**Hand-over note: airframe for an eight-rotor crop-spraying drone**

The customer supplies frame kits to small drone builders, who add their own rotor drives, pump and nozzles. The builders want a frame that one person can pack into a pickup between fields. Volume is 200 a year. It is a middle-priced product: cost matters, but field failures cost more.

**What the builders fit**
- Eight drives of up to 2 kg, each lifting up to 180 N in hover. Their clamps take a round 35 mm seat, 50 to 70 mm long. Motors are 110 mm across and 90 mm high.
- 34 inch propellers, matched for free air, so no disc may overlap another.
- Two 53.2 V packs, 75 x 217 x 116 mm plus a 10 mm handle, 4.2 kg each, with two AS150U leads each. A drive draws 30 A in hover and 60 A at peak, through an XT90 with signal pins.
- 8 mm hose to the pump.

**Targets**
- Tank of 38 litres, for 40 kg of liquid.
- At most 35 kg with packs, without drives or liquid.
- Spread: at most 2.5 m each way without propellers, and 850 mm high.
- Packed, with motors on and propellers off: inside a 1.1 m cube, by hand, without tools.
- At least 80 mm free under everything but the feet. It will be set down hard, fully loaded.
- If one pack drops out in hover, all eight drives must stay fed.
- A stop button outside the body must cut all power.
- The tank must come out with the landing gear in place. The strainer must come out by hand.

**Surroundings**
Sun, dust, rain, drifting pesticide and fertiliser, and a gentle rinse every evening.

**Maker**
A light-engineering firm with machining, sheet, tube, welding and assembly shops. Outside suppliers offer castings, forgings, extrusions, composites, plastic and rubber mouldings, printed parts, circuit boards, heat treatment and coatings.

**Design reasoning**

## What the rotors and the ground ask for

Frame and packs at about 30 kg, 40 kg of liquid and 16 kg of drives make 86 kg. That is 105 N a rotor, so the 180 N rating leaves a factor of 1.7 for heavier builds and pull-ups. I size the arms at 180 N, acting 30 mm in from each tip. For landing I take 2 g: 422 N a leg.

## Eight free discs that pack into 1.1 m

A 34 inch disc is 864 mm across. With the longest clamp, the hub sits 35 mm in from the tip.

| Choice | Option | Result |
|---|---|---|
| Arms | Eight straight ones | 853 mm from a hinge at 311 mm radius. Raised they reach 1,475 mm; lowered they hit the floor. Out |
| | Four forked ones, folding at the root only | 622 + 786 = 1,408 mm high. Out |
| | **Four forked ones whose booms fold too** | About 950 mm high |
| Root lock | Plain pin | 0.1 mm of play at 32.5 mm becomes 2.4 mm at the rotor |
| | **Taper pin** | Wedges the play out |
| Boom lock | Latch on one side | Stiff in one direction only |
| | **Threaded sleeve** | Grips all round, against lift, drag and landing, but too weakly by hand: see the weak spots |
| Booms | Carbon tube | Saves about 1.1 kg on eight, but costs more, and holes and clamps need care |
| | **Aluminium tube** | Drills and clamps plainly; the mass target allows it |

The forks stand 587 mm from the centre. Their booms splay 42.5 degrees and end 692 mm further out. Hubs are then at least 887 mm apart, which leaves 23 mm between discs.

Folded booms lie back along the raised arms. Each boom hinge is tilted 8 degrees, which carries the tip outward by 642 x sin 124° x sin 8° = 74 mm. Without that, motors on neighbouring arms would collide.

## Arm root: 275 N m on a hand-worked hinge

Two rotors give 360 N x 0.764 m = 275 N m at the pivot. The lock pin, 32.5 mm away, takes 8.5 kN over two cheeks. On its 10 mm journal that is 54 MPa in shear.

The pin has a 1 in 10 taper. An M8 thread draws it into a hardened bush set 0.2 mm off centre, so the knuckle's heel is pressed on its stop. An R-clip goes through the tail only when the pin is home. Put back under the heel, the same pin holds the arm up. Raising an arm with two 2 kg drives takes about 50 N at the tips.

The square arm tube, 40 x 2.5 mm, sees about 65 MPa at its screw hole. The boom, 35 x 2 mm, sees 180 N x 0.54 m / 1,619 mm³ = 60 MPa where it leaves its socket.

## Boom joint

A tongue and two ears share a 5 mm dowel. A key opposite takes twist. The sleeve is a union nut, M45 x 1.5, that pulls the socket onto the fork. It comes free in about six turns and stays on the boom.

## Body: two plates round a battery bay

In flight the top plate is pressed and the lower one pulled, by about 5.5 kN at each arm. The plates stand 50 mm apart. The lower one is 3 mm. The top one is 4 mm because the bay cuts a 160 x 320 mm hole in it; a channel spar stiffens each long side.

Each pack feeds both power boards, and each board feeds four motors. With one pack lost in hover, a plug carries 4 x 30 = 120 A of its rated 150 A. The stop button opens an enable loop in each pack, so every rail goes dead without software.

Motor leads run unbroken through both hinges to a socket in each tip. At the root they bend round a 25 mm roller. Loose turns in the boom and a bow in the body pay out what folding takes.

## Tank and landing gear

The tank narrows to a central sump, and two baffles hang from its top. About half a litre of air stays above the filler opening. A funnel 380 x 352 mm wide at the ledge would leave 37.5 of 38 litres below that opening; at 400 x 360 mm it holds 0.66 litre more. Its outlet cap ends 100 mm above the floor, which sets the leg height. The strainer stands on that cap and comes out with it.

Four brackets clamp the tank to two crossbars. Their 34 mm reach would turn the bars with 108 N x 34 mm = 3.7 N m each, so slotted bar ends sit on tenons. Four screws free tank and bars downward between the rails, with about 9 mm on each side of the tank.

At 2 g a 20 x 3 mm leg sees 422 N x 0.235 m less the tank's 215 N x 0.097 m, or 78 N m. That is 131 MPa from sideways bending alone, ignoring any help from the crossbars.

## Materials and processes at 200 a year

| Pieces | Material | Process and what it asks |
|---|---|---|
| Plates | 6061-T6 | Laser cut, flat |
| Walls, tray, canopy brackets | 5052-H32 | Laser and brake; open bends |
| Root brackets, knuckles, forks, boom sockets, sleeves | 7075-T6 | Milled or turned; cutter radii inside |
| Pivots, lock pins, bushes | Stainless steel 420 | Turned, hardened, ground |
| Arms, booms, crossbars, spars | 6061-T6 | Stock sections, sawn, and drilled where screws go |
| Skids, side rails | 6061-T6 | Bent soft, welded, then heat treated |
| Leg mounts, tank brackets | 6061-T6 | Milled |
| Canopy | ASA | Vacuum formed; needs draft |
| Tank | HDPE | Rotationally moulded; even 4 mm wall, round corners |
| Filler neck, outlet boss | HDPE | Turned, spin-welded to the tank |
| Filler and outlet caps | PP | Turned |
| Tip bungs, 1,600 a year | ASA | Injection moulded |
| Tank gaskets; body seals | FKM; foam | Die cut |

Drives come from the builders. Screws, latches, straps, strainers, valve, connectors, fuses, controller, antennas and packs are bought.

## Assembly and service

Brackets, spars and tray go on the lower plate, then walls and top plate. The boards slide in through the empty bay. The arms are built on the bench, each with its wound strap slid on before the fork, then pinned on and wired. Landing gear, tank, packs and canopy follow. Four quarter-turn latches open the canopy.

## Check against the brief

| Target | Verdict |
|---|---|
| 180 N a rotor | Missed: boom joint clamped too weakly by hand. Arm and boom tubes at 60 to 65 MPa; joint and fatigue to be tested |
| Seats, no disc overlap | Met: 35 mm, 23 mm gap |
| Packs, XT90, hose | Met: 151 x 217 mm in a 160 x 320 mm bay; XT90(2+2); 8 mm push-in fitting |
| 38 litres, 40 kg | Not sure: 38 + 0.66 - 0.5 = 38.2 litres below the filler opening, which a slightly thick wall would undo; the funnel must grow, and usable fill is to be tested |
| 35 kg | Estimated 30 kg; to be weighed |
| 2.5 m, 850 mm | Met: 2,273 mm with motors, and 735 mm |
| 1.1 m cube, no tools | Size met: about 0.95 m in each direction; tool-free only once the boom clamp is worked out |
| 80 mm clearance | Met: 100 mm |
| Hard landing | Not shown: 131 MPa in the leg at 2 g, level and sideways only; one skid first and fore-and-aft bending to be worked out, drop to be tested |
| One pack lost | Met in hover by rating: 120 of a plug's 150 A, 240 of the other pack's 300 A; heating of its 8 AWG leads until landing to be worked out. At peak draw the plugs and the other pack's 300 A switch would be overloaded. So each power board reports its plugs' currents through its signal lead to the flight controller, which is programmed on a loss to hold that board's four drives to 150 - 15 = 135 A together, leaving the 15 A that a pump's outlet can carry, and to land; control within that limit to be tested |
| Stop button | Met: on the rear wall, it opens both packs' switches, at most about 250 A each of 300 A with both packs working and a pump on |
| Tank and strainer removal | Met; the compass on the rear crossbar is unplugged, and the frame lifted clear of the tank |
| Sun, dust, spray drift, rain and rinse | To be tested; the outlet's brass valve and fittings, which ammonia in fertiliser can crack, must become stainless steel |
| Middle price | Not costed |

Weak spots:
- A sleeve tightened by hand to 5 N m clamps with 5 / (0.2 x 0.045) = 556 N. To stay shut all round under a lift of 180 N, the joint needs about 4 x 110 N m / 0.04 m = 11 kN, so it may open by its thread play and wear. On the sleeve that would take 11,000 x 0.2 x 0.045 = 99 N m, too much for a hand even with a lever. A hinged clamp on tapered shoulders, shut by an over-centre lever with a catch, must replace it. Its taper, the pull on its lever, its seal and its room between the booms have to be worked out, and all but the taper tested along with its grip.
- The canopy is latched only at its waist, so nose and tail press lightly on the gasket; they need latches too. Four weep holes drain the lower plate, but the top plate has none, so water on it can run through the bay onto packs and boards. It needs holes above those four, and a rim round the bay.
- Arms must be packed in opposite pairs, because four raised arms with spread booms would cross. Folded booms hang free, without a clip, and their drives could swing into hands. A 650 mm strap therefore binds each raised arm and its two booms, which measure about 540 mm round. In flight it stays wound on the arm.
- A short in a motor lead could start a fire, so each lead has a fuse on its power board. Its 70 A lie above the 60 A peak, and its 75 V above the 60.9 V of full packs. The lead's 3.3 mm² of copper takes (122 x 3.3)² = 162,000 A²s to go from 90 to the 200 °C that silicone stands. That the fuse lets less through, breaks the packs' full short-circuit current and opens before their switches do is to be tested. It doesn't guard against a slow overload: the builders must be asked for speed controllers that hold each drive to 60 A.

## Booms that may loosen

The model that follows has the sleeves, not the boom clamps, and none of the other changes named above. The clamps hold up its release, and so do the tests of the fuses and of current control.

design.py (build123d, millimetres) builds the pieces and their assembly, and ends with product, the parts list, where each made piece names the folder of its shop programs. Its other words: bodies: what moves as one, the first standing still; joins: how the copies of a body hold; joints: a tree, each at 0 in the pose drawn; stops: copies that meet at the end of a range; couples: gears, screws, belts and cables; cables: drawn only; order: each copy with the way it comes from, and how far; show: about six seconds of the product at work; bends: pressed aside as the other moves; carries: the load of its use; yearly: how many are made in a year; spec: the ratings, loads, sizes and flows of such a product; drives: what moves each axis; tools: tool points with their payload. Part 1 of 3:

FILE: design.py
"""Airframe of an eight-rotor spraying drone: four folding arms, each forked into two folding booms, over a 38 litre tank."""
import functools
import math

from build123d import *


def sin(degrees):
    return math.sin(math.radians(degrees))


def cos(degrees):
    return math.cos(math.radians(degrees))


def tan(degrees):
    return math.tan(math.radians(degrees))


UP = (Align.CENTER, Align.CENTER, Align.MIN)
DOWN = (Align.CENTER, Align.CENTER, Align.MAX)
CLEAR = {3: 3.4, 4: 4.5, 5: 5.5}  # clearance holes, ISO 273
PITCH = {3: 0.5, 4: 0.7, 5: 0.8, 8: 1.25}
TAP_DRILL = {3: 2.5, 4: 3.3, 5: 4.2}
EDGE_BREAK = 0.4  # chamfer on turned ends
SIDES = (1, -1)
QUARTERS = [(1, 1), (-1, 1), (-1, -1), (1, -1)]

# ---- Skeleton
ARM_Z = 615  # plane of arms and booms
ARM_ANGLES = (45, 135, 225, 315)
FORK_R = 587  # centre to fork
SPLAY = 42.5  # each boom off its arm
BOOM_TIP = 692  # fork to tip
PIVOT_R, PIVOT_UP = 311, 7  # arm hinge
ARM_FOLD, BOOM_FOLD = 90, 124
HINGE_CLOCK = 8  # each boom's hinge is turned toward the arm's underside, so that folded booms spread and motors of 110 x 90 pass each other

# ---- Body: two plates, walls between them
PLATE, GAP = 3, 50
ROOF = 4  # the top plate is pressed together in flight, and must not buckle round the bay
FLOOR_Z, ROOF_Z = ARM_Z - GAP / 2, ARM_Z + GAP / 2
BELLY_Z, TOP_Z = FLOOR_Z - PLATE, ROOF_Z + ROOF
OUTLINE = [(0, 284), (141, 274), (235, 180), (227, 110), (162, 110), (160, 78), (113, 31)]  # a quarter, nose to waist
OUTLINE_R = [800, 50, 9, 9, 8, 9, 8]
WALL, WALL_INSET, WALL_BEND = 2, 3.5, 2  # sheet, its place inside the plates' edge, inside radius
TAB, TAB_PLAY, TAB_END_PLAY = 14, 0.45, 0.6
VENT_W, VENT_H = 80, 9
VENT_SILL, MEMBRANE, MEMBRANE_LAP = 5, 0.3, 4  # the body breathes through a membrane that keeps spray out
WEEP_D, WEEP_X, WEEP_Y = 6, 118, 263  # what gets past the canopy's gasket runs out at nose and tail, clear of boards, buttons and filler
BAY_W, BAY_L, BAY_R = 160, 320, 12  # the packs stand in it, and the boards go in and out through it
SPAR_X, SPAR_L, SPAR_FLANGE, SPAR_WALL = 82, 240, 20, 4
SPAR_HOLE_OFF, SPAR_HOLES = 11, (-108, -54, 0, 54, 108)
PILLAR_D, PILLAR_THREAD = 8, 14
RIM_PILLARS = [(208, 130), (70, 262)]
GROMMET_HOLE, GROMMET_BORE, GROMMET_OD, GROMMET_LIP, GROMMET_BARB = 20, 15, 25, 2, 0.8

# ---- Canopy: rows of y and the height at each of CROWN_X
CANOPY_DRAFT, CANOPY_EDGE = 6, 7
CANOPY_WALL = 2
CROWN_X = (0, 40, 70, 100, 140, 190, 250)
CROWN = [(-300, (43, 43, 42, 41, 38, 31, 20)), (-225, (68, 67, 64, 57, 48, 37, 27)), (-150, (82, 81, 78, 65, 51, 40, 32)),
         (-75, (87, 86, 83, 69, 53, 42, 35)), (0, (87, 86, 83, 69, 53, 42, 35)), (75, (84, 83, 80, 67, 52, 41, 34)),
         (150, (77, 76, 73, 60, 46, 37, 30)), (225, (60, 59, 56, 46, 33, 26, 21)), (300, (31, 30, 28, 22, 15, 12, 10))]
SEAL, SEAL_W, SEAL_SQUEEZE = 5, 7, 1.6
CANOPY_Z = TOP_Z + SEAL - SEAL_SQUEEZE
CLIP, CLIP_W, CLIP_FOOT, CLIP_H, CLIP_BEND = 3, 24, 28, 34, 4  # canopy bracket
LATCH_UP, CLIP_HOLE_IN, CLIP_HOLE_APART = 24, 21, 12
LATCH_HEAD_D, LATCH_HEAD, LATCH_HOLE, LATCH_LIP, LATCH_BARB, LATCH_STUD = 13, 7, 8, 1, 0.6, 5  # quarter-turn fastener that stays in the canopy
LATCH_PIN, LATCH_PIN_L, CATCH_D, CATCH_PRESS, CATCH_RIM_D, CATCH_RIM = 1.6, 7.6, 10, 0.1, 14, 1  # its cross pin, and the steel receptacle, which the stud draws onto its rim

# ---- Arm root; x runs outward from the pivot
ROOT_BACK, HEEL, HEEL_R, ROOT_W = -71, -13, 14, 50  # the knuckle's heel bears on the bracket's face
CHEEK_TOP, CHEEK_R, CHEEK_ROOM, CHEEK_GAP = 21, 44, 45, 37
CHEEK = (ROOT_W - CHEEK_GAP) / 2
ROOT_HOLES_X, ROOT_HOLES_Y, ROOT_THREAD = (-64, -46, -28), 19, 11
ROOT_BORE, ROOT_BORE_UP = 25, -9  # passes a motor lead's plug
ROOT_SEAL, ROOT_SEAL_SLOT = (40, 31), (19, 3)  # foam that closes the bore: the leads spread its slot, and slide in it
PIVOT_D, PIVOT_PLAY, PIVOT_HEAD_D, PIVOT_HEAD, PIVOT_THREAD = 10, 0.04, 15, 2, 10
NECK_D, PIVOT_NECK = 9.4, 1  # grinding relief under the pivot's head
ROLLER_D, ROLLER_PLAY, ROLLER_ROOM = 25, 0.3, 20  # the leads bend round it at three diameters
LOCK_X, LOCK_UP = 26, -12.5  # through the knuckle of a level arm, under the heel of a raised one
LOCK_FAR, LOCK_NEAR, LOCK_TAPER, LOCK_PLAY, LOCK_LEAD = 10, 13, 10, 0.04, 0.8  # a journal in each cheek, and a taper of 1 in 10 between them
LOCK_SPARE, LOCK_DRAW = 3, 0.2  # travel in hand for wear; the bush lies off centre, so that the taper wedges the heel on its stop
LOCK_M, LOCK_RELIEF, LOCK_BOSS_D, LOCK_BOSS = 8, 2.5, 20, 14  # the thread draws the taper in and backs it out, and carries no shear
LOCK_PITCH = PITCH[LOCK_M]
LOCK_NUT_M, LOCK_NUT_DRILL, LOCK_NUT_L, LOCK_NUT_TAP = 12, 10.8, 10, 12  # a steel insert in the boss, M12 x 1.25 outside
LOCK_TAIL_D, LOCK_TAIL, LOCK_CLIP_AT, LOCK_CLIP_HOLE = 6, 9, 4, 2  # beyond the boss; the R-clip goes in only once the pin is home
LOCK_TOP, TOMMY_AT, TOMMY_D, TOMMY_L = 16, 10, 5, 40  # beyond the near cheek
BUSH_D, BUSH_PRESS, BUSH_RIM_D, BUSH_RIM = 17, 0.03, 20, 1.5  # it spans both ears, and keeps the pin off the leads
EARS_DOWN, EARS_END = 25, 36
CHANNEL_W, CHANNEL_END, KNUCKLE_WEB, CHANNEL_R = 22, 41, 4.5, 6.5
THRUST_D, THRUST_BORE, THRUST, SIDE_PLAY = 20, 10.5, 2, 0.3  # a PTFE washer beside each ear; the lock's taper takes up the play
EARS_W = CHEEK_GAP - 2 * THRUST - SIDE_PLAY
ARM_START = 48

# ---- Inner arm and fork; x runs outward from the fork's centre
ARM, ARM_WALL, ARM_CORNER = 40, 2.5, 4
PLUG, PLUG_L, PLUG_CORNER, PLUG_LEAD, PLUG_SCREW_IN, ARM_BORE = 34.7, 45, 2, 0.8, 27, 22
FORK_BACK, FORK_NECK, FORK_H, FORK_EDGE = -90, 43, 46, 1.5
FORK_FACE, FORK_FACE_OUT = 28, 24  # a boom's face: along the boom, and out to its corner
RECESS_X, RECESS_L, RECESS_H, RECESS_Y, RECESS_R = -48, 52, 28, 19, 6
ARM_L = FORK_R + FORK_BACK - PIVOT_R - ARM_START

# ---- Boom joint; sizes along the boom count from the fork's centre
JOINT, JOINT_D, JOINT_BORE = 50, 43, 16
SLEEVE_M, SLEEVE_PITCH, THREAD_FROM, THREAD_TO = 45, 1.5, 32.5, 42  # M45 x 1.5 on the fork
HEAD_END = 63  # the sleeve is a union nut: its lip catches the socket's head here and draws it onto the fork
GROOVE_D, GROOVE_W, O_RING, O_RING_CORD = 42.6, 3, 42, 2  # the thread's relief holds an O-ring, which seals the sleeve's mouth and brakes it
HINGE_OUT, HINGE_D, HINGE_PLAY, HINGE_PRESS = 14.5, 5, 0.2, 0.02  # the play lets the sleeve, not the dowel, line the joint up
LUG, LUG_CHAMFER, TONGUE, EARS, LUG_PLAY, RING_END = 5.5, 3.2, 9.8, 20, 0.1, 4
LUG_FLOOR = LUG * tan(BOOM_FOLD / 2)  # the floors' edges meet at the end of the fold
FLAT_FROM = 36  # a flat from here on lets the joint fold
KEY_W, KEY_H, KEY_IN, KEY_PLAY = 8, 4, 12, 0.5
SOCKET_D, SOCKET_FLOOR, SOCKET_END, SOCKET_BORE = 39, 66, 122, 35.2
SLEEVE_D, SLEEVE_FROM, SLEEVE_TO, SLEEVE_LIP, SLEEVE_NOSE = 50, 28.5, 67, 0.5, 1.5
SLEEVE_MOUTH, SLEEVE_MOUTH_L, SLEEVE_RELIEF_D, SLEEVE_RELIEF, SLEEVE_PLAY = 46, 4.5, 45.4, 2.5, 0.1
COLLAR_D, COLLAR_L, COLLAR_FLATS, COLLAR_BORE = 44, 14, 42.6, 39.1
SLEEVE_TRAVEL = SOCKET_END - COLLAR_L - SLEEVE_TO
BOOM_BOLT, BOLT_HOLE = SOCKET_END - COLLAR_L / 2, 5.2  # a cross pin on the neutral axis that backs up the bond: 2 N m on its lock nut, so that the tube stays round
GUARD_D, GUARD_L = 8, 30  # a nylon tube keeps the leads off its thread
BOOM_D, BOOM_WALL = 35, 2
BOOM_ROOT = SOCKET_FLOOR + 1  # the tube stops short of the floor, so that the bolt holes line up
BUNG_D, BUNG_RIM, BUNG_WALL, BUNG_PLAY, BUNG_DRAFT, BUNG_SLOT = 30.8, 2, 2, 0.1, 1, (18, 8)  # it caps the tip and holds the motor's socket flush
BOOM_L = BOOM_TIP - BUNG_RIM - BOOM_ROOT

# ---- Landing gear
SKID_D, SKID_WALL, SKID_BEND = 20, 3, 135
TRACK, LEAN, RAKE, LEG_Y = 750, 23.5, 30, 181.5
SKID_H = (BELLY_Z - SKID_D / 2) / cos(LEAN)  # in the skid's own plane
LEG_X = TRACK / 2 - SKID_H * sin(LEAN)
LEG_TILT = math.degrees(math.acos(cos(LEAN) * cos(RAKE)))
LEG_HEADING = math.degrees(math.atan2(sin(RAKE), sin(LEAN) * cos(RAKE)))
LEG_TOP, LEG_BOLT, MOUNT_MOUTH, MOUNT_BORE, MOUNT_LEAD = 12, 32, 46, 20.2, 0.6  # down the leg from the plate
MOUNT_BACK, MOUNT_FRONT, MOUNT_W, MOUNT_FLANGE, MOUNT_BOSS, MOUNT_LIP = -24, 22, 46, 6, 28, 14
MOUNT_HOLES = [(x, y) for x in (-18, 8) for y in (-18.5, 18.5)]
RAIL_Z, RAIL_D, RAIL_SHORT = 328, 16, 3
RAIL_H = (RAIL_Z - SKID_D / 2) / cos(LEAN)
RAIL_X = TRACK / 2 - RAIL_H * sin(LEAN)
RAIL_Y = LEG_Y + (SKID_H - RAIL_H) * tan(RAKE)
BAR_Y, BAR_WALL = 240, 2
BAR_HEAD, BAR_SHANK, BAR_SHANK_D, BAR_LEAD, BAR_THREAD = 8, 25, 11.7, 0.6, 20
SADDLE, SADDLE_COPE = 4, 3  # flat faces on the rails, between which the tank and its crossbars go up and down
BAR_SLOT_W, BAR_SLOT, BAR_SLOT_PLAY = 8, 3, 0.2  # an upright slot in each end takes the saddle's tenon, so that the tank's brackets can't turn the crossbar
TENON_W, TENON = BAR_SLOT_W - BAR_SLOT_PLAY, BAR_SLOT - BAR_SLOT_PLAY
BAR_HALF = RAIL_X - RAIL_D / 2 - SADDLE - BAR_HEAD

# ---- Tank
TANK_WALL = 4
TANK_X, TANK_TOP_X, TANK_Y, TANK_CORNER, TANK_EDGE = 220, 208, 206, 45, 8
LEDGE_Z, TANK_TOP_Z, TANK_SLOPE, TANK_SHOULDER = 312, 492, 9, 12  # the top falls to the rear
SUMP_Z, SUMP, FUNNEL_X, FUNNEL_Y, FUNNEL_CORNER = 140, 46, 200, 180, 42  # wide enough for 38 litres below the filler opening
FILLER_Y, SNOUT_Z, SNOUT_R, SNOUT_KNEE, SNOUT_ROOT_Y, SNOUT_ROOT_Z, SNOUT_ROOT_R = -307, 502, 66, 465, -209, 324, 52
SNOUT_BACK, TANK_BLEND, TANK_ROUND = -135, 4, 6  # the snout's end inside the tank; radii
FLUTE_X, FLUTE_R, FLUTE_DEEP, FLUTE_Z = 112, 26, 11, 385
BAFFLES, BAFFLE_L, BAFFLE_W, BAFFLE_Z, BAFFLE_DRAFT = (-70, 50), 240, 26, 430, 6
GUTTER_W, GUTTER_BLEND = 20, 22  # a gutter drains the baffles' hollows through the rear face
HANGER_X, HANGER_W, HANGER_D, HANGER_BORE = 115, 12, 24, 16.15
FOOT_W, FOOT, FOOT_H, FOOT_UP, FOOT_HOLE = 40, 5, 14, 6, 13
HANGER_R = 3.2  # inside corners
SHELF, SHELF_L, PINCH_W, PINCH_DOWN, PINCH_END, SLIT = 6, 20, 14, 15, 20, 2
INSERT_D, INSERT_L, INSERT_HEAD_D, INSERT_HEAD, INSERT_THREAD = 11, 14, 18, 2, 13
FOOT_Y = BAR_Y - TANK_Y - INSERT_HEAD
CAP_D, CAP_H, CAP_TOP, CAP_Z, CAP_EDGE, CAP_LIP = 97, 34, 4, 544, 2, 0.8
CAP_GROOVE, CAP_GROOVE_D = 6, 86  # thread relief, which holds the gasket
SPIN_PLAY, SPIN_LEAD = 0.3, 0.6  # spigots that are spin-welded into the tank
NECK_M, NECK_PITCH, NECK_BORE, NECK_SPIGOT, NECK_FLANGE_D, NECK_FLANGE, NECK_RELIEF = 85, 3, 68, 76, 96, 3, 6
GASKET, GASKET_SQUEEZE = 2, 0.3
BEAD_W, BEAD_H, OUTLET_BEAD_D = 1, 0.8, 46  # each gasket is pressed on a narrow bead, which a hand's torque seats
BREATHER, BREATHER_RIM_D, BREATHER_RIM, BREATHER_BARB, BREATHER_L = 6, 18, 1, 0.6, 13  # vent valve in the cap
BLOW_OFF_D, BLOW_OFF_AT = 2, 6  # two holes under its umbrella
NECK_H = CAP_Z - CAP_TOP - GASKET + GASKET_SQUEEZE - SNOUT_Z
SCREEN_D, SCREEN_RIM_D, SCREEN_RIM, SCREEN_L, SCREEN_SEAT_D = 64, 73, 2, 40, 73.5  # the cap's gasket holds the screen's rim down
SCREEN_SEAT = SCREEN_RIM + GASKET_SQUEEZE
BOSS_D, BOSS_H, BOSS_EDGE, BOSS_SPIGOT, BOSS_BORE, PORT_DOWN = 62, 32, 1, 46, 38, 12
DRAIN_D, DRAIN_H, DRAIN_EDGE, DRAIN_TOP = 68, 6, 1.5, 12  # outlet cap
PLUG_M, PLUG_PITCH, PLUG_THREAD, PLUG_ROOT, PLUG_RELIEF, PLUG_RELIEF_D, PLUG_MOUTH = 40, 2, 11, 37.2, 3, 40.4, 2  # its thread, M40 x 2
FILTER_D, FILTER_SEAT_D, FILTER_SEAT = 28, 27.92, 4
BOSS_THROAT, BOSS_LIP, FILTER_PLAY = 34, 2, 0.6  # the lip keeps the filter from rising off its seat
G14, G14_PITCH = 13.157, 1.337  # G1/4, ISO 228, sealed with PTFE tape
EXTENSION, EXTENSION_AF = 40, 17  # it stands the valve out from under the sump, where its handle can swing round

# ---- Battery and electrics: the front set; the rear one is turned half round
VOLTS, PEAK_AMPS = 53.2, 60  # 14 cells; each motor port, which takes half of it in hover
PACK_W, PACK_L, PACK_H, PACK_APART = 75, 217, 116, 76
HANDLE_W, HANDLE_L, HANDLE_H, HANDLE = 25, 100, 10, 2  # webbing on each pack
TRAY, TRAY_W, TRAY_LIP, TRAY_BEND, TRAY_SPACER = 3, 151, 22, 4, 2
TRAY_HOLES = [(x, y) for x in (-66, 66) for y in (-88, 0, 88)]
TRAY_WINDOW, TRAY_WINDOW_X, TRAY_WINDOW_R, PAD = (42, 150), 32, 8, 2
TRAY_L, TRAY_GATE = PACK_L + 2 * TRAY_BEND, 106  # the boards pass through the gate in each lip
TRAY_Z = FLOOR_Z + TRAY_SPACER
PACK_Z = TRAY_Z + TRAY + PAD
STRAP_W, STRAP, STRAP_Y = 25, 1.5, 70
ARM_STRAP = 4 * STRAP  # a strap waits in four turns round each arm, to bind the folded booms to it
BOARD, BOARD_T, BOARD_R, BOARD_Y, BOARD_HOLES, STANDOFF, POST_D = 100, 2, 4, -172, 44, 10, 6
BOARD_Z = FLOOR_Z + STANDOFF
OUTLET_X, OUTLET_Y = 28, (24, -4)
XT90_W, XT90_H, XT90_L, XT90_NOSE, XT90_PINS, XT90_PIN = 23, 12, 22, 10, 10.9, 3.6  # Amass XT90(2+2)
XT90_PIN_IN, XT90_HOLE, PLUG_GRIP = 7, 3.8, 0.05
SIGNAL_AT, AUX_AT, STOP_AT, XT30_PINS, XT30_HOLE = (-10, -42), (14, -42), (0, -3), 5, 2.7
XH, XH4, XT30 = (20, 6, 8, 5), (12.5, 6, 8, 5), (10, 6, 9, 5)  # JST XH of seven and four ways, and Amass XT30: width, height, length, nose
FUSE, FUSE_X, FUSE_Y = (16, 9, 6), 17, (9, -9)  # one for each motor lead, inboard of the outlets
INLET_X, INLET_Y = 12, 33  # two sockets in parallel, one for each pack; the second is turned half round, so that the same signal pins face the middle
INLET_L, INLET_W, INLET_H, INLET_NOSE, INLET_PINS, INLET_PIN, INLET_HOLE = 30, 30, 18, 10, 13, 5.8, 6  # Amass AS150U
DECK_Y, DECK_W, DECK_L, DECK_HOLES, DAMPER_D, DAMPER = -224, 100, 60, (43, 22), 10, 12
CONTROLLER, POWER_MODULE, RECEIVER, ANTENNA = (72, 48, 22), (52, 38, 14), (60, 30, 12), (54, 15)
POWER_MODULE_AT, RECEIVER_AT, ANTENNA_AT = (-118, -232), (50, 180), (0, 226)
CABLE_CLIP_AT, CABLE_CLIP, CABLE_CLIP_WALL = (91, 81), (19, 14, 11.5), 1.5
LEAD_HOLE_AT, BUTTON_HOLE, STOP_HOLE = (-76, -212), 12.2, 16.2  # both buttons sit in the rear wall
PEDESTAL_D, PEDESTAL_H, PEDESTAL_POST, PEDESTAL_PLATE = 36, 30, 10, 3  # it lifts the GNSS antenna to just under the canopy
COMPASS, COMPASS_X = (40, 24, 20), 60  # on the rear crossbar, 300 from the nearest power lead
WHIP_AT, WHIP_D, WHIP_L = (40, 245), 10, 110  # radio antenna under the belly
GLAND_AT = (-LEAD_HOLE_AT[0], -LEAD_HOLE_AT[1])
GLAND_M, GLAND_PITCH, GLAND_HOLE, GLAND_THREAD, GLAND_AF, GLAND_H, GLAND_NUT_AF, GLAND_NUT = 12, 1.5, 12.2, 9, 15, 21, 18, 5  # the antenna's foot has the same thread


# ================================================================ outlines
def inset(points, by, closed=True):
    """A polygon that runs anticlockwise, moved inward with mitred corners."""
    points, out = [Vector(*p) for p in points], []
    for k, p in enumerate(points):
        before = p - points[k - 1] if closed or k else points[1] - p
        after = points[(k + 1) % len(points)] - p if closed or k < len(points) - 1 else before
        a, b = (Vector(-v.Y, v.X).normalized() for v in (before, after))
        out.append(p + (a + b) * by / (1 + a.dot(b)))
    return out


def turn_at(points, k):
    """Degrees by which a polygon turns left at a corner."""
    a, b = points[k] - points[k - 1], points[(k + 1) % len(points)] - points[k]
    return math.degrees(math.atan2(a.cross(b).Z, a.dot(b)))


def straights(points, radii, closed=True):
    """The ends of what stays straight of each side once the corners are rounded."""
    n = len(points)
    cut = [r and r * tan(abs(turn_at(points, k)) / 2) for k, r in enumerate(radii)]
    ways = [(points[(k + 1) % n] - points[k]).normalized() for k in range(n if closed else n - 1)]
    return [(points[k] + way * cut[k], points[(k + 1) % n] - way * cut[(k + 1) % n]) for k, way in enumerate(ways)]


def rounded(points, radii, closed=True):
    """Lines and arcs along a polygon with rounded corners."""
    sides, edges = straights(points, radii, closed), []
    for k, (a, b) in enumerate(sides):
        edges.append(Edge.make_line(a, b))
        if closed or k < len(sides) - 1:
            edges.append(Edge.make_tangent_arc(b, b - a, sides[(k + 1) % len(sides)][0]))
    return edges


LEFT_HALF = [(-x, y) for x, y in OUTLINE] + [(-x, -y) for x, y in OUTLINE[:0:-1]]
PLAN = [Vector(s * x, s * y) for s in SIDES for x, y in LEFT_HALF]
PLAN_R = (OUTLINE_R + OUTLINE_R[:0:-1]) * 2


def plan(by=0, lean=0):
    """The body's outline, moved inward by a wall; lean moves it further and keeps its radii."""
    radii = [r - by * math.copysign(1, turn_at(PLAN, k)) for k, r in enumerate(PLAN_R)]
    return Face(Wire(rounded(inset(PLAN, by + lean), radii)))


def wall_line(kind):
    """Corners and radii of the middle of the left "side" wall or the rear "end" wall, from root bracket to root bracket."""
    line = inset(PLAN, WALL_INSET + WALL / 2)
    beside = ROOT_W / 2 + TAB_PLAY
    reach = line[2].dot(Vector(-cos(45), sin(45)))
    ends = [Vector(-(reach + v) * cos(45), (reach - v) * sin(45)) for v in (beside, -beside)]
    if kind == "side":
        return [ends[0], *line[2:12], Vector(ends[0].X, -ends[0].Y)], [0, *[WALL_BEND + WALL / 2] * 10, 0]
    radii = [r - WALL_INSET - WALL / 2 for r in (OUTLINE_R[1], OUTLINE_R[0], OUTLINE_R[1])]
    return [Vector(-ends[1].X, ends[1].Y), line[-1], line[0], line[1], ends[1]], [0, *radii, 0]


TABBED = {"side": (1, 2, 4, 5, 6, 8, 9), "end": (0, 1, 2, 3)}  # the straights that carry a tab on each edge


def tabs(kind):
    sides = straights(*wall_line(kind), closed=False)
    return [Location((a + b) / 2, math.degrees(math.atan2((b - a).Y, (b - a).X))) for a, b in (sides[k] for k in TABBED[kind])]


def turned(points):
    """A solid of revolution about z from its (radius, z) outline."""
    with BuildPart() as solid:
        with BuildSketch(Plane.XZ):
            Polygon(*points, align=None)
        revolve(axis=Axis.Z)
    return solid.part


def tapped(at, along, size, depth):
    """A blind tapped hole, with the drill's run-out and point."""
    r, drilled = TAP_DRILL[size] / 2, depth + 3 * PITCH[size]
    return Plane(at, z_dir=along) * turned([(0, 0), (size / 2, 0), (size / 2, depth), (r, depth), (r, drilled), (0, drilled + r / tan(59))])


def bored(at, along, d, depth):
    """A drilled hole with its 140 degree point."""
    return Plane(at, z_dir=along) * turned([(0, 0), (d / 2, 0), (d / 2, depth), (0, depth + d / 2 / tan(70))])


# ================================================================ places
HALVES = [Rot(0, 0, 0), Rot(0, 0, 180)]
ROOTS = [Rot(0, 0, a) * Pos(PIVOT_R, 0, ARM_Z) for a in ARM_ANGLES]
FORKS = [Rot(0, 0, a) * Pos(FORK_R, 0, ARM_Z) for a in ARM_ANGLES]
SPIGOTS = [Rot(0, 0, s * SPLAY) * Rot(-s * HINGE_CLOCK, 0, 0) * Plane((0, 0, 0), x_dir=(0, s, 0), z_dir=(1, 0, 0)).location for s in SIDES]  # z along the boom, x to its hinge
BOOMS = [fork * spigot for fork in FORKS for spigot in SPIGOTS]
BOLTS = [boom * Pos(0, 0, BOOM_BOLT) * Rot(0, 90, 0) for boom in BOOMS]  # z toward the head
MOUNTS = [Location((sx * LEG_X, sy * LEG_Y, BELLY_Z), math.degrees(math.atan2(sy * sin(LEG_HEADING), sx * cos(LEG_HEADING)))) for sx, sy in QUARTERS]
DOWN_LEG = Vector(sin(LEG_TILT), 0, -cos(LEG_TILT))
SKIDS = [half * Plane((TRACK / 2, 0, SKID_D / 2), x_dir=(0, 1, 0), z_dir=(cos(LEAN), 0, sin(LEAN))).location for half in HALVES]
HANGERS = [half * Pos(s * HANGER_X, -BAR_Y, RAIL_Z) for half in HALVES for s in SIDES]
CLIP_X, CLIP_Y = ((a + b) / 2 for a, b in zip(OUTLINE[5], OUTLINE[6]))
CLIP_IN = (CANOPY_WALL + LATCH_LIP) / cos(CANOPY_DRAFT) - (CANOPY_Z - TOP_Z) * tan(CANOPY_DRAFT)
CLIPS = [Location((sx * CLIP_X, sy * CLIP_Y, TOP_Z), math.degrees(math.atan2(sy, -sx))) * Pos(CLIP_IN, 0, 0) for sx, sy in QUARTERS]  # x points inward
LATCH = Rot(0, CANOPY_DRAFT, 0) * Pos(0, 0, LATCH_UP) * Rot(0, -90, 0)  # on the bracket's face; z points out of the canopy
BOARDS = [half * Pos(0, BOARD_Y, BOARD_Z) for half in HALVES]
OUTLETS = [Location((s * OUTLET_X, y, BOARD_T), 90 - 90 * s) for s in SIDES for y in OUTLET_Y]
INLETS = [Location((s * INLET_X, INLET_Y, BOARD_T), 90 - 90 * s) for s in SIDES]
FUSES = [Pos(s * FUSE_X, y, BOARD_T) for s in SIDES for y in FUSE_Y]
OUTWARD = Rot(-90, 0, 0)  # z to +y
STANDING = Rot(0, -90, 0)  # x to +z
FLIP = Rot(180, 0, 0)
LOCK = Pos(LOCK_X, -ROOT_W / 2, LOCK_UP) * OUTWARD  # on the far cheek's outside; z toward the near cheek
BUSH_AT = Vector(LOCK_X, 0, LOCK_UP) + Vector(PIVOT_UP - LOCK_UP, 0, LOCK_X).normalized() * LOCK_DRAW  # off centre the way that the arm lifts
BUTTON_SEAT, STOP_SEAT = (tab * Pos(0, -WALL / 2, 0) * Rot(90, 0, 0) for tab in tabs("end")[1:3])  # on the rear wall; z points out
VENT_Z = VENT_SILL + (VENT_H - GAP) / 2


def plan_of(places):
    return [(p.position.X, p.position.Y) for p in places]


ROOT_SCREWS = plan_of(root * Pos(x, s * ROOT_HOLES_Y) for root in ROOTS for x in ROOT_HOLES_X for s in SIDES)
LEG_PILLARS = plan_of(mount * Pos(*hole) for mount in MOUNTS for hole in MOUNT_HOLES)
EDGE_PILLARS = [(sx * x, sy * y) for sx, sy in QUARTERS for x, y in RIM_PILLARS]
WEEP_HOLES = [(sx * WEEP_X, sy * WEEP_Y) for sx, sy in QUARTERS]
SPAR_SCREWS = [(s * (SPAR_X + SPAR_HOLE_OFF), y) for s in SIDES for y in SPAR_HOLES]
BOARD_POSTS = plan_of(board * Pos(sx * BOARD_HOLES, sy * BOARD_HOLES) for board in BOARDS for sx, sy in QUARTERS)
CLIP_SCREWS = plan_of(clip * Pos(CLIP_HOLE_IN, s * CLIP_HOLE_APART / 2) for clip in CLIPS for s in SIDES)
DAMPERS = [(sx * DECK_HOLES[0], DECK_Y + sy * DECK_HOLES[1]) for sx, sy in QUARTERS]


# ================================================================ body
def plate_face(holes):
    """What both plates share: outline, wall slots and the screws that join them; holes: {diameter: places}."""
    with BuildSketch() as face:
        add(plan())
        with Locations(*[half * tab for half in HALVES for kind in TABBED for tab in tabs(kind)]):
            Rectangle(TAB + 2 * TAB_END_PLAY, WALL + 2 * TAB_PLAY, mode=Mode.SUBTRACT)
        for d, places in [(CLEAR[5], ROOT_SCREWS), (CLEAR[4], LEG_PILLARS + EDGE_PILLARS + SPAR_SCREWS), *holes.items()]:
            with Locations(*places):
                Circle(d / 2, mode=Mode.SUBTRACT)
    return face.sketch


def make_lower_plate():
    with BuildPart() as plate:
        extrude(plate_face({CLEAR[3]: BOARD_POSTS + TRAY_HOLES, WEEP_D: WEEP_HOLES, GLAND_HOLE: [GLAND_AT, WHIP_AT]}), PLATE, dir=(0, 0, 1))
    return plate.part


def make_top_plate():
    with BuildPart() as plate:
        extrude(plate_face({CLEAR[3]: CLIP_SCREWS + DAMPERS, GROMMET_HOLE: [LEAD_HOLE_AT, GLAND_AT]}), ROOF, dir=(0, 0, 1))
        with BuildSketch():
            RectangleRounded(BAY_W, BAY_L, BAY_R)
        extrude(amount=ROOF, mode=Mode.SUBTRACT)
    return plate.part


def wall(kind):
    points, radii = wall_line(kind)
    skins = [rounded(inset(points, s * WALL / 2, False), [r and r - s * WALL / 2 * math.copysign(1, turn_at(points, k)) for k, r in enumerate(radii)], False) for s in SIDES]
    ends = [Edge.make_line(skins[0][k] @ at, skins[1][k] @ at) for k, at in ((0, 0), (-1, 1))]
    with BuildPart() as strip:
        extrude(Face(Wire(skins[0] + skins[1] + ends)), GAP / 2, dir=(0, 0, 1), both=True)
        with Locations(*tabs(kind)):
            Box(TAB, WALL, GAP + 2 * PLATE)
    return strip.part


def make_side_wall():
    return wall("side")


def make_end_wall():
    with BuildPart() as strip:
        add(wall("end"))
        with BuildSketch(Plane.XZ):
            with Locations((0, VENT_Z)):
                SlotOverall(VENT_W, VENT_H)
        extrude(amount=-OUTLINE[0][1], mode=Mode.SUBTRACT)
    return strip.part


def make_rear_wall():
    with BuildPart() as strip:
        add(wall("end"))
        for seat, d in ((BUTTON_SEAT, BUTTON_HOLE), (STOP_SEAT, STOP_HOLE)):
            with Locations(seat):
                Cylinder(d / 2, 3 * WALL, mode=Mode.SUBTRACT)
    return strip.part


def make_root_seal():
    with BuildPart() as seal:
        with BuildSketch():
            RectangleRounded(*ROOT_SEAL, 3)
            RectangleRounded(*ROOT_SEAL_SLOT, 1, mode=Mode.SUBTRACT)
        extrude(amount=SEAL)
    return seal.part


def make_bay_spar():
    with BuildPart() as spar:
        with BuildSketch(Plane.XZ):
            Rectangle(SPAR_FLANGE, GAP, align=(Align.MIN, Align.CENTER))
            with Locations((SPAR_WALL, 0)):
                Rectangle(SPAR_FLANGE, GAP - 2 * SPAR_WALL, align=(Align.MIN, Align.CENTER), mode=Mode.SUBTRACT)
        extrude(amount=SPAR_L / 2, both=True)
        with Locations(*[(SPAR_HOLE_OFF, y) for y in SPAR_HOLES]):
            Hole(4 / 2)  # M4
    return spar.part


def make_pillar():
    with BuildPart() as pillar:
        Cylinder(PILLAR_D / 2, GAP, align=UP)
        chamfer(pillar.edges().filter_by(GeomType.CIRCLE), EDGE_BREAK)
        add([tapped((0, 0, 0), (0, 0, 1), 4, PILLAR_THREAD), tapped((0, 0, GAP), (0, 0, -1), 4, PILLAR_THREAD)], mode=Mode.SUBTRACT)
    return pillar.part


# ================================================================ canopy
@functools.cache
def canopy_body(wall, below=0):
    """The canopy as a solid, less a wall; below: how far its sides run on under the rim."""
    across, base, high = [-x for x in CROWN_X[:0:-1]] + list(CROWN_X), -40, 100
    sections = []
    for y, heights in CROWN:
        points = [Vector(x, y, z - wall * 1.03) for x, z in zip(across, heights[:0:-1] + heights)]
        skirt = Wire.make_polygon([points[-1], (across[-1], y, base), (across[0], y, base), points[0]], close=False)
        sections.append(Wire([Edge.make_spline(points, parameters=across), *skirt.edges()]))
    with BuildPart() as body:
        loft([Pos(0, 0, z) * plan(wall / cos(CANOPY_DRAFT), z * tan(CANOPY_DRAFT)) for z in (-below, high)], ruled=True)
        add(Solid.make_loft(sections), mode=Mode.INTERSECT)
        fillet(max(body.faces(), key=lambda f: f.area * (f.center().Z > 0)).outer_wire().edges(), CANOPY_EDGE - wall)
    return body.part


def make_canopy():
    with BuildPart() as canopy:
        add(canopy_body(0))
        add(canopy_body(CANOPY_WALL, 1), mode=Mode.SUBTRACT)
        with Locations(*[Pos(0, 0, -CANOPY_Z) * clip * LATCH for clip in CLIPS]):
            Cylinder(LATCH_HOLE / 2, 5 * CANOPY_WALL, mode=Mode.SUBTRACT)
    return canopy.part


def make_canopy_gasket():
    with BuildPart() as gasket:
        with BuildSketch():
            add(plan())
            add(plan(SEAL_W), mode=Mode.SUBTRACT)
            with Locations(*[Pos(0, 0, -TOP_Z) * clip * Pos(SEAL_W / 2 + 2, 0, 0) for clip in CLIPS]):
                Rectangle(SEAL_W, CLIP_W + 2, mode=Mode.SUBTRACT)
        extrude(amount=SEAL, dir=(0, 0, 1))
    return gasket.part


def make_canopy_bracket():
    with BuildPart() as clip:
        corners = [Vector(CLIP_H * sin(CANOPY_DRAFT), CLIP_H * cos(CANOPY_DRAFT)), Vector(0, 0), Vector(CLIP_FOOT, 0)]
        outside, inside = rounded(corners, [0, CLIP_BEND + CLIP, 0], False), rounded(inset(corners, CLIP, False), [0, CLIP_BEND, 0], False)
        with BuildSketch(Plane.XZ):
            add(Face(Wire(outside + inside + [Edge.make_line(outside[k] @ at, inside[k] @ at) for k, at in ((0, 0), (-1, 1))])))
        extrude(amount=CLIP_W / 2, both=True)
        with Locations(*[(CLIP_HOLE_IN, s * CLIP_HOLE_APART / 2) for s in SIDES]):
            Hole(3 / 2)  # M3
        with Locations(LATCH):
            Cylinder(CATCH_D / 2, 3 * CLIP, mode=Mode.SUBTRACT)
    return clip.part


# ================================================================ arm
def root_bracket_side():
    with BuildSketch() as side:
        with Locations((0, PIVOT_UP)):
            Circle(CHEEK_R)
        with Locations((HEEL, -GAP / 2)):
            Rectangle(2 * CHEEK_R, GAP / 2 + CHEEK_TOP, align=(Align.MIN, Align.MIN), mode=Mode.INTERSECT)
            Rectangle(HEEL - ROOT_BACK, GAP, align=(Align.MAX, Align.MIN))
    return side.sketch


def make_root_bracket():
    with BuildPart() as bracket:
        extrude(Plane.XZ * root_bracket_side(), ROOT_W / 2, both=True)
        with Locations((HEEL, 0, 0)):
            Box(2 * CHEEK_R, CHEEK_GAP, GAP, align=(Align.MIN, Align.CENTER, Align.CENTER), mode=Mode.SUBTRACT)
        with Locations(Pos(0, 0, ROOT_BORE_UP) * Rot(0, 90, 0)):
            Hole(ROOT_BORE / 2)
        with Locations(Pos(0, 0, PIVOT_UP) * OUTWARD):
            Hole(PIVOT_D / 2)
        with Locations(LOCK):
            Cylinder(LOCK_BOSS_D / 2, LOCK_BOSS, align=DOWN)
            Cylinder(LOCK_FAR / 2, CHEEK, align=UP, mode=Mode.SUBTRACT)
            Cylinder(LOCK_NUT_DRILL / 2, LOCK_BOSS, align=DOWN, mode=Mode.SUBTRACT)
        with Locations(LOCK * Pos(0, 0, -LOCK_BOSS)):
            Cylinder(LOCK_NUT_M / 2, LOCK_NUT_TAP, align=UP, mode=Mode.SUBTRACT)  # M12 x 1.25
        with Locations(LOCK * Pos(0, 0, ROOT_W)):
            Cylinder(LOCK_NEAR / 2, CHEEK, align=DOWN, mode=Mode.SUBTRACT)
        add([tapped((x, s * ROOT_HOLES_Y, up * GAP / 2), (0, 0, -up), 5, ROOT_THREAD) for x in ROOT_HOLES_X for s, up in QUARTERS], mode=Mode.SUBTRACT)
    return bracket.part


def plug(x, way):
    """The square end that is bonded into the arm tube."""
    with BuildPart() as end:
        with BuildSketch(Plane.YZ.offset(x)):
            RectangleRounded(PLUG, PLUG, PLUG_CORNER)
        extrude(amount=way * PLUG_L)
        chamfer(end.faces().sort_by(Axis.X)[-1 if way > 0 else 0].edges(), PLUG_LEAD)
    return end.part


def knuckle_side():
    with BuildSketch() as side:
        Polygon((HEEL, -EARS_DOWN), (EARS_END, -EARS_DOWN), (ARM_START, -ARM / 2), (ARM_START, ARM / 2), (HEEL, ARM / 2), align=None)
        fillet(side.vertices().group_by(Axis.X)[0].sort_by(Axis.Y)[-1], HEEL_R)
    return side.sketch


def make_root_knuckle():
    with BuildPart() as knuckle:
        extrude(Plane.XZ * knuckle_side(), ARM / 2, both=True)
        with Locations(*[Pos(0, s * EARS_W / 2, PIVOT_UP) * Rot(-90 * s, 0, 0) for s in SIDES]):  # room for the cheeks
            Cylinder(CHEEK_ROOM, ARM, align=UP, mode=Mode.SUBTRACT)
        add(plug(ARM_START, 1))
        with BuildSketch(Plane.XY.offset(ARM / 2 - KNUCKLE_WEB)):  # the leads bend in this channel
            RectangleRounded(2 * CHANNEL_END, CHANNEL_W, CHANNEL_R)
        extrude(amount=-GAP, mode=Mode.SUBTRACT)
        with BuildSketch():  # room for the roller
            RectangleRounded(2 * ROLLER_ROOM, CHANNEL_W, CHANNEL_R)
        extrude(amount=ARM, mode=Mode.SUBTRACT)
        add(bored((ARM_START + PLUG_L, 0, 0), (-1, 0, 0), CHANNEL_W, PLUG_L + ARM_START - CHANNEL_END + CHANNEL_R), mode=Mode.SUBTRACT)
        for centre, d in (((0, 0, PIVOT_UP), PIVOT_D), (BUSH_AT, BUSH_D)):
            with Locations(Pos(centre) * OUTWARD):
                Hole(d / 2)
        with Locations((ARM_START + PLUG_SCREW_IN, 0, 0)):
            Cylinder(5 / 2, ARM, align=DOWN, mode=Mode.SUBTRACT)  # M5
    return knuckle.part


def make_pivot_pin():
    with BuildPart() as pin:
        Cylinder(PIVOT_HEAD_D / 2, PIVOT_HEAD, align=UP)
        Cylinder(NECK_D / 2, PIVOT_NECK, align=DOWN)
        with Locations((0, 0, -PIVOT_NECK)):
            Cylinder((PIVOT_D - PIVOT_PLAY) / 2, ROOT_W - PIVOT_NECK, align=DOWN)
        chamfer([pin.edges().sort_by(Axis.Z)[k] for k in (0, -1)], EDGE_BREAK)
        add(tapped((0, 0, -ROOT_W), (0, 0, 1), 5, PIVOT_THREAD), mode=Mode.SUBTRACT)
    return pin.part


def make_lead_roller():
    with BuildPart() as roller:
        Cylinder(ROLLER_D / 2, CHANNEL_W - ROLLER_PLAY)
        Hole((PIVOT_D + ROLLER_PLAY) / 2)
        chamfer(roller.edges().filter_by(GeomType.CIRCLE), EDGE_BREAK)
    return roller.part


TAPER_FROM = CHEEK + LOCK_SPARE
TAPER_TO = TAPER_FROM + (LOCK_NEAR - LOCK_FAR) * LOCK_TAPER
LOCK_SHOULDER = LOCK_NUT_L + LOCK_SPARE - LOCK_BOSS


def lock_pin_outline():
    """From the tail's tip to the top; z = 0 lies on the far cheek's outside."""
    tail, m, far, near = LOCK_TAIL_D / 2, LOCK_M / 2, (LOCK_FAR - LOCK_PLAY) / 2, (LOCK_NEAR - LOCK_PLAY) / 2
    root, tip, top = m - 0.7 * LOCK_PITCH, -LOCK_BOSS - LOCK_TAIL, ROOT_W + LOCK_TOP
    return [(tail - LOCK_LEAD, tip), (tail, tip + LOCK_LEAD), (tail, tail - m - LOCK_BOSS), (m, -LOCK_BOSS), (m, LOCK_SHOULDER - LOCK_RELIEF), (root, LOCK_SHOULDER - LOCK_RELIEF),
            (root, LOCK_SHOULDER), (far - LOCK_LEAD, LOCK_SHOULDER), (far, LOCK_SHOULDER + LOCK_LEAD), (far, TAPER_FROM), (near, TAPER_TO), (near, top - LOCK_LEAD), (near - LOCK_LEAD, top)]


def make_lock_pin():
    outline = lock_pin_outline()
    with BuildPart() as pin:
        add(turned([(0, outline[0][1]), *outline, (0, outline[-1][1])]))
        for z, d in ((-LOCK_BOSS - LOCK_CLIP_AT, LOCK_CLIP_HOLE), (ROOT_W + TOMMY_AT, TOMMY_D)):
            with Locations(Pos(0, 0, z) * Rot(0, 90, 0)):
                Hole(d / 2)
    return pin.part


def bush_bore(z):
    """The bush's inner radius, so far from its small end."""
    return (LOCK_FAR - LOCK_PLAY) / 2 + LOCK_DRAW + (z + (ROOT_W - EARS_W) / 2 - TAPER_FROM) / (2 * LOCK_TAPER)


def make_lock_bush():
    r, top = (BUSH_D + BUSH_PRESS) / 2, EARS_W + BUSH_RIM
    return turned([(bush_bore(0), 0), (r - EDGE_BREAK, 0), (r, EDGE_BREAK), (r, EARS_W - BUSH_RIM), (r - EDGE_BREAK, EARS_W - BUSH_RIM), (r - EDGE_BREAK, EARS_W),
                   (BUSH_RIM_D / 2, EARS_W), (BUSH_RIM_D / 2, top), (bush_bore(top), top)])


def make_inner_arm():
    with BuildPart() as arm:
        with BuildSketch(Plane.YZ):
            RectangleRounded(ARM, ARM, ARM_CORNER)
            RectangleRounded(ARM - 2 * ARM_WALL, ARM - 2 * ARM_WALL, ARM_CORNER - ARM_WALL, mode=Mode.SUBTRACT)
        extrude(amount=ARM_L)
        with Locations((PLUG_SCREW_IN, 0, 0)):
            Cylinder(CLEAR[5] / 2, ARM, align=DOWN, mode=Mode.SUBTRACT)
        with Locations(Pos(ARM_L - PLUG_SCREW_IN, 0, 0) * OUTWARD):
            Hole(CLEAR[5] / 2)
    return arm.part


def lug(root, tip, y0, y1):
    """A hinge lug from its root to its chamfered tip, both along z, between y0 and y1."""
    knee = tip + math.copysign(LUG_CHAMFER, root - tip)
    with BuildPart() as part:
        with BuildSketch(Plane.XZ.offset(-y0)):
            with Locations((HINGE_OUT, 0)):
                Polygon((-LUG, root), (LUG, root), (LUG, knee), (LUG - LUG_CHAMFER, tip), (LUG_CHAMFER - LUG, tip), (-LUG, knee), align=None)
        extrude(amount=y1 - y0, dir=(0, 1, 0))
    return part.part


def spigot_outline():
    m, groove, pilot = SLEEVE_M / 2, GROOVE_D / 2, JOINT_D / 2
    return [(m, FORK_FACE), (m, THREAD_FROM - GROOVE_W), (groove, THREAD_FROM - GROOVE_W), (groove, THREAD_FROM), (m, THREAD_FROM), (m, THREAD_TO - (m - pilot)), (pilot, THREAD_TO), (pilot, JOINT + LUG)]


def spigot():
    """The fork's half of a boom joint: thread, pilot, two ears and the slot for the key."""
    with BuildPart() as half:
        add(turned([(0, FORK_FACE), *spigot_outline(), (0, JOINT + LUG)]))
        with BuildPart(mode=Mode.INTERSECT):
            Box(SLEEVE_D, SLEEVE_D, FLAT_FROM, align=UP)
            for x, z in ((RING_END, JOINT), (HINGE_OUT + LUG, JOINT - LUG_FLOOR)):
                with Locations((x, 0, 0)):
                    Box(SLEEVE_D, SLEEVE_D, z, align=(Align.MAX, Align.CENTER, Align.MIN))
            add([lug(JOINT - LUG_FLOOR, JOINT + LUG, s * (TONGUE / 2 + LUG_PLAY), s * EARS / 2) for s in SIDES])
        with Locations((0, 0, JOINT - KEY_H - KEY_PLAY)):
            Box(JOINT_D, KEY_W + 2 * LUG_PLAY, JOINT, align=(Align.MAX, Align.CENTER, Align.MIN), mode=Mode.SUBTRACT)
        with Locations(Pos(HINGE_OUT, 0, JOINT) * OUTWARD):
            Hole((HINGE_D - HINGE_PRESS) / 2)
    return half.part


def fork_plan():
    corner = Vector(FORK_FACE, FORK_FACE_OUT).rotate(Axis.Z, SPLAY)
    with BuildSketch() as face:
        with BuildLine():
            Line((FORK_BACK, 0), (FORK_BACK, FORK_NECK / 2))
            TangentArc((FORK_BACK, FORK_NECK / 2), (corner.X, corner.Y), tangent=(1, 0))
            Line((corner.X, corner.Y), (FORK_FACE / cos(SPLAY), 0))
            mirror(about=Plane.XZ)
        make_face()
    return face.sketch


def make_fork():
    with BuildPart() as fork:
        extrude(fork_plan(), FORK_H / 2, both=True)
        flanks = fork.edges().filter_by(GeomType.CIRCLE) + fork.edges().group_by(Axis.X)[0].filter_by(Axis.Y)
        chamfer(flanks, FORK_EDGE)
        add(plug(FORK_BACK, -1))
        add([place * spigot() for place in SPIGOTS])
        for s in SIDES:
            with BuildSketch(Plane((RECESS_X, s * RECESS_Y, 0), x_dir=(1, 0, 0), z_dir=(0, s, 0))):
                RectangleRounded(RECESS_L, RECESS_H, RECESS_R)
            extrude(amount=FORK_NECK, mode=Mode.SUBTRACT)
        add(bored((FORK_BACK - PLUG_L, 0, 0), (1, 0, 0), ARM_BORE, PLUG_L - FORK_BACK), mode=Mode.SUBTRACT)
        add([place * bored((0, 0, JOINT + LUG), (0, 0, -1), JOINT_BORE, JOINT + LUG) for place in SPIGOTS], mode=Mode.SUBTRACT)
        with Locations(Pos(FORK_BACK - PLUG_SCREW_IN, 0, 0) * OUTWARD):
            Hole(5 / 2)  # M5
    return fork.part


def socket_outline():
    """Outside, from the tube's end to the tongue's tip; the joint's face is z = 0."""
    r, head = SOCKET_D / 2, JOINT_D / 2
    points = [(r - EDGE_BREAK, SOCKET_END), (r, SOCKET_END - EDGE_BREAK), (r, HEAD_END), (head - EDGE_BREAK, HEAD_END), (head, HEAD_END - EDGE_BREAK), (head, JOINT - LUG)]
    return [(radius, z - JOINT) for radius, z in points]


def make_boom_socket():
    with BuildPart() as socket:
        bore, floor, end = SOCKET_BORE / 2, SOCKET_FLOOR - JOINT, SOCKET_END - JOINT
        add(turned([*socket_outline(), (JOINT_BORE / 2, -LUG), (JOINT_BORE / 2, floor), (bore, floor), (bore, end - EDGE_BREAK), (bore + EDGE_BREAK, end)]))
        with BuildPart(mode=Mode.INTERSECT):
            for x, z in ((RING_END, 0), (HINGE_OUT + LUG, LUG_FLOOR)):
                with Locations((x, 0, z)):
                    Box(SLEEVE_D, SLEEVE_D, SOCKET_END, align=(Align.MAX, Align.CENTER, Align.MIN))
            add(lug(LUG_FLOOR, -LUG, -TONGUE / 2, TONGUE / 2))
            with Locations((-KEY_IN, 0, 0)):
                Box(JOINT_D, KEY_W, KEY_H, align=(Align.MAX, Align.CENTER, Align.MAX))
        with Locations(Pos(HINGE_OUT, 0, 0) * OUTWARD):
            Hole((HINGE_D + HINGE_PLAY) / 2)
        with Locations(Pos(0, 0, BOOM_BOLT - JOINT) * Rot(0, 90, 0)):
            Hole(BOLT_HOLE / 2)
    return socket.part


def sleeve_bore():
    """Inside, from the mouth, which is z = 0, to the lip."""
    mouth, m, relief, pilot, lip = SLEEVE_MOUTH / 2, SLEEVE_M / 2, SLEEVE_RELIEF_D / 2, (JOINT_D + SLEEVE_PLAY) / 2, (SOCKET_D + SLEEVE_PLAY) / 2
    thread_end, head = THREAD_TO - SLEEVE_FROM, HEAD_END - SLEEVE_FROM
    return [(mouth + SLEEVE_LIP, 0), (mouth, SLEEVE_LIP), (mouth, SLEEVE_MOUTH_L), (m, SLEEVE_MOUTH_L), (m, thread_end), (relief, thread_end), (relief, thread_end + SLEEVE_RELIEF),
            (pilot, thread_end + SLEEVE_RELIEF), (pilot, head), (lip + EDGE_BREAK, head), (lip, head + EDGE_BREAK), (lip, SLEEVE_TO - SLEEVE_FROM)]


def make_lock_sleeve():
    r, top = SLEEVE_D / 2, SLEEVE_TO - SLEEVE_FROM
    return turned([*sleeve_bore(), (r - SLEEVE_NOSE, top), (r, top - SLEEVE_NOSE), (r, SLEEVE_LIP), (r - SLEEVE_LIP, 0)])  # knurled outside


def make_boom_collar():
    with BuildPart() as collar:
        Cylinder(COLLAR_D / 2, COLLAR_L)
        Hole(COLLAR_BORE / 2)
        chamfer(collar.edges().filter_by(GeomType.CIRCLE), EDGE_BREAK)
        Box(COLLAR_D + 1, COLLAR_FLATS, COLLAR_L + 1, mode=Mode.INTERSECT)  # seats for the bolt's head and nut
        with Locations(OUTWARD):
            Hole(BOLT_HOLE / 2)
    return collar.part


def make_boom():
    with BuildPart() as boom:
        with BuildSketch():
            Circle(BOOM_D / 2)
            Circle(BOOM_D / 2 - BOOM_WALL, mode=Mode.SUBTRACT)
        extrude(amount=BOOM_L)
        with Locations(Pos(0, 0, BOOM_BOLT - BOOM_ROOT) * OUTWARD):
            Hole(BOLT_HOLE / 2)
    return boom.part


BUNG_FLOOR = BUNG_RIM - XT90_L


def bung_pocket():
    """Room for the motor's socket, and the slot for its leads."""
    with BuildPart() as pocket:
        with BuildSketch(Plane.XY.offset(BUNG_FLOOR)):
            RectangleRounded(XT90_W + 2 * BUNG_PLAY, XT90_H + 2 * BUNG_PLAY, XT90_H / 4)
        extrude(amount=XT90_L, taper=-BUNG_DRAFT / 2)
        with BuildSketch(Plane.XY.offset(BUNG_FLOOR)):
            RectangleRounded(*BUNG_SLOT, 2)
        extrude(amount=-BUNG_WALL, taper=BUNG_DRAFT)
    return pocket.part

def make_lead_bung():
    """z = 0 lies on the tube's end."""
    with BuildPart() as bung:
        with BuildSketch():
            Circle(BUNG_D / 2)
        extrude(amount=BUNG_FLOOR - BUNG_WALL, taper=BUNG_DRAFT)
        chamfer(lowest(bung), EDGE_BREAK)
        with BuildSketch():  # cored out on both sides of the pocket
            Circle(BUNG_D / 2 - BUNG_WALL - EDGE_BREAK)
            Rectangle(BUNG_D, XT90_H + 2 * (BUNG_WALL + EDGE_BREAK), mode=Mode.SUBTRACT)
            fillet(vertices(), 1)
        extrude(amount=BUNG_FLOOR - BUNG_WALL, taper=-BUNG_DRAFT / 2, mode=Mode.SUBTRACT)
        Cylinder(BOOM_D / 2, BUNG_RIM, align=UP)
        chamfer(highest(bung), EDGE_BREAK)
        add(bung_pocket(), mode=Mode.SUBTRACT)
    return bung.part


# ================================================================ landing gear
SKID_CORNERS = [Vector(-LEG_Y, SKID_H), Vector(-LEG_Y - SKID_H * tan(RAKE), 0), Vector(LEG_Y + SKID_H * tan(RAKE), 0), Vector(LEG_Y, SKID_H)]


def on_leg(side, down):
    """In the skid's plane: the point so far down a leg from the plate."""
    return Vector(side * (LEG_Y + down * sin(RAKE)), SKID_H - down * cos(RAKE))


def leg_bolt_way(side):
    """In the skid's plane: the level line across a leg."""
    return Vector(side * sin(RAKE), -cos(RAKE), 0).cross(Vector(0, cos(LEAN), sin(LEAN))).normalized()


def make_skid():
    with BuildPart() as skid:
        path = Wire(rounded([on_leg(-1, LEG_TOP), *SKID_CORNERS[1:3], on_leg(1, LEG_TOP)], [0, SKID_BEND, SKID_BEND, 0], False))
        with BuildSketch(Plane(path @ 0, z_dir=path % 0)):
            Circle(SKID_D / 2)
            Circle(SKID_D / 2 - SKID_WALL, mode=Mode.SUBTRACT)
        sweep(path=path)
        with Locations(*[Plane(on_leg(s, LEG_BOLT), z_dir=leg_bolt_way(s)) for s in SIDES]):
            Cylinder(CLEAR[4] / 2, 2 * SKID_D, mode=Mode.SUBTRACT)
    return skid.part


LEVEL = Vector(0, -sin(LEAN), cos(LEAN))  # level and across the craft, seen in the skid's plane


def make_side_rail():
    with BuildPart() as rail:
        with BuildSketch(Plane.YZ):
            Circle(RAIL_D / 2)
        extrude(amount=RAIL_Y - RAIL_SHORT, both=True)
        with Locations(*[Plane((s * RAIL_Y, 0, 0), z_dir=(s * sin(RAKE), -cos(RAKE), 0)) for s in SIDES]):  # notched to the legs
            Cylinder(SKID_D / 2, 4 * RAIL_D, mode=Mode.SUBTRACT)
        with Locations(*[Plane((s * BAR_Y, 0, 0), z_dir=LEVEL) for s in SIDES]):
            Cylinder(CLEAR[5] / 2, 2 * RAIL_D, mode=Mode.SUBTRACT)
    return rail.part


def mount_side():
    mouth, across = DOWN_LEG * MOUNT_MOUTH, Vector(cos(LEG_TILT), 0, sin(LEG_TILT)) * MOUNT_LIP
    with BuildSketch() as side:
        Polygon((MOUNT_BACK, 0), (MOUNT_BACK, -MOUNT_FLANGE), *[(p.X, p.Z) for p in (mouth - across, mouth + across)], (MOUNT_FRONT, 0), align=None)
    return side.sketch


def make_leg_mount():
    with BuildPart() as mount:
        extrude(Plane.XZ * mount_side(), MOUNT_W / 2, both=True)
        with Locations(*[(0, s * (MOUNT_BOSS + MOUNT_W) / 2, -MOUNT_FLANGE) for s in SIDES]):
            Box(4 * MOUNT_W, MOUNT_W, 2 * MOUNT_W, align=DOWN, mode=Mode.SUBTRACT)
        with Locations(Plane(DOWN_LEG * LEG_TOP, z_dir=DOWN_LEG)):
            Cylinder(MOUNT_BORE / 2, MOUNT_MOUTH, align=UP, mode=Mode.SUBTRACT)
        with Locations(Plane(DOWN_LEG * (MOUNT_MOUTH - MOUNT_LEAD), z_dir=DOWN_LEG)):
            Cone(MOUNT_BORE / 2, MOUNT_BORE / 2 + 1, 1, align=UP, mode=Mode.SUBTRACT)
        with Locations(Pos(DOWN_LEG * LEG_BOLT) * OUTWARD):
            Hole(CLEAR[4] / 2)
        with Locations(*MOUNT_HOLES):
            Hole(CLEAR[4] / 2)
    return mount.part


def make_crossbar():
    with BuildPart() as bar:
        with BuildSketch(Plane.YZ):
            Circle(RAIL_D / 2)
            Circle(RAIL_D / 2 - BAR_WALL, mode=Mode.SUBTRACT)
        extrude(amount=BAR_HALF, both=True)
    return bar.part


def make_crossbar_end():
    with BuildPart() as end:
        Cylinder(BAR_SHANK_D / 2, BAR_SHANK, align=DOWN)
        Cylinder(RAIL_D / 2, BAR_HEAD, align=UP)
        chamfer(lowest(end) + highest(end), BAR_LEAD)
        add(tapped((0, 0, BAR_HEAD), (0, 0, -1), 5, BAR_THREAD), mode=Mode.SUBTRACT)
        with Locations((0, 0, BAR_HEAD)):
            Box(2 * RAIL_D, BAR_SLOT_W, BAR_SLOT, align=DOWN, mode=Mode.SUBTRACT)
    return end.part


def make_rail_saddle():
    with BuildPart() as saddle:
        with Locations((0, 0, -TENON)):
            Cylinder(RAIL_D / 2, TENON + SADDLE + SADDLE_COPE, align=UP)
        chamfer(lowest(saddle), BAR_LEAD)
        with Locations(*[(0, s * (TENON_W + RAIL_D) / 2) for s in SIDES]):
            Box(2 * RAIL_D, RAIL_D, TENON, align=DOWN, mode=Mode.SUBTRACT)
        Hole(CLEAR[5] / 2)
        with Locations(Pos(0, 0, SADDLE + RAIL_D / 2) * OUTWARD):
            Hole(RAIL_D / 2)
    return saddle.part


# ================================================================ tank
def hanger_side():
    """Across the crossbar: x to the tank, y up."""
    ledge, top, back = LEDGE_Z - RAIL_Z, FOOT_UP + FOOT_H / 2, FOOT_Y - FOOT
    with BuildSketch() as side:
        Polygon((0, HANGER_D / 2), (0, -5), (back, -5), (back, ledge - SHELF), (FOOT_Y + SHELF_L, ledge - SHELF), (FOOT_Y + SHELF_L, ledge), (FOOT_Y, ledge),
                (FOOT_Y, top), (back, top), align=None)
        Circle(HANGER_D / 2)
        Rectangle(PINCH_W, PINCH_END, align=(Align.CENTER, Align.MAX))
        fillet([v for v in side.vertices() if ledge - 1 < v.Y < -1 and v.X < FOOT_Y + 1], HANGER_R)
    return side.sketch


def make_tank_bracket():
    with BuildPart() as hanger:
        extrude(Plane.YZ * hanger_side(), HANGER_W / 2, both=True)
        with Locations((0, FOOT_Y - FOOT / 2, FOOT_UP)):
            Box(FOOT_W, FOOT, FOOT_H)
        with Locations(Rot(0, 90, 0)):
            Hole(HANGER_BORE / 2)
        Box(HANGER_W, SLIT, PINCH_END, align=DOWN, mode=Mode.SUBTRACT)
        with Locations(Pos(0, 0, -PINCH_DOWN) * OUTWARD):
            Cylinder(4 / 2, PINCH_W, mode=Mode.SUBTRACT)  # M4 beyond the slit
            Cylinder(CLEAR[4] / 2, PINCH_W, align=DOWN, mode=Mode.SUBTRACT)
        with Locations(*[Pos(s * FOOT_HOLE, 0, FOOT_UP) * OUTWARD for s in SIDES]):
            Hole(CLEAR[5] / 2)
    return hanger.part


def lowest(part):
    return part.faces().sort_by(Axis.Z)[0].edges()


def highest(part):
    return part.faces().sort_by(Axis.Z)[-1].edges()


def oblong(x, y, corner):
    return Face(Wire(rounded([Vector(sx * x, sy * y) for sx, sy in QUARTERS], [corner] * 4)))
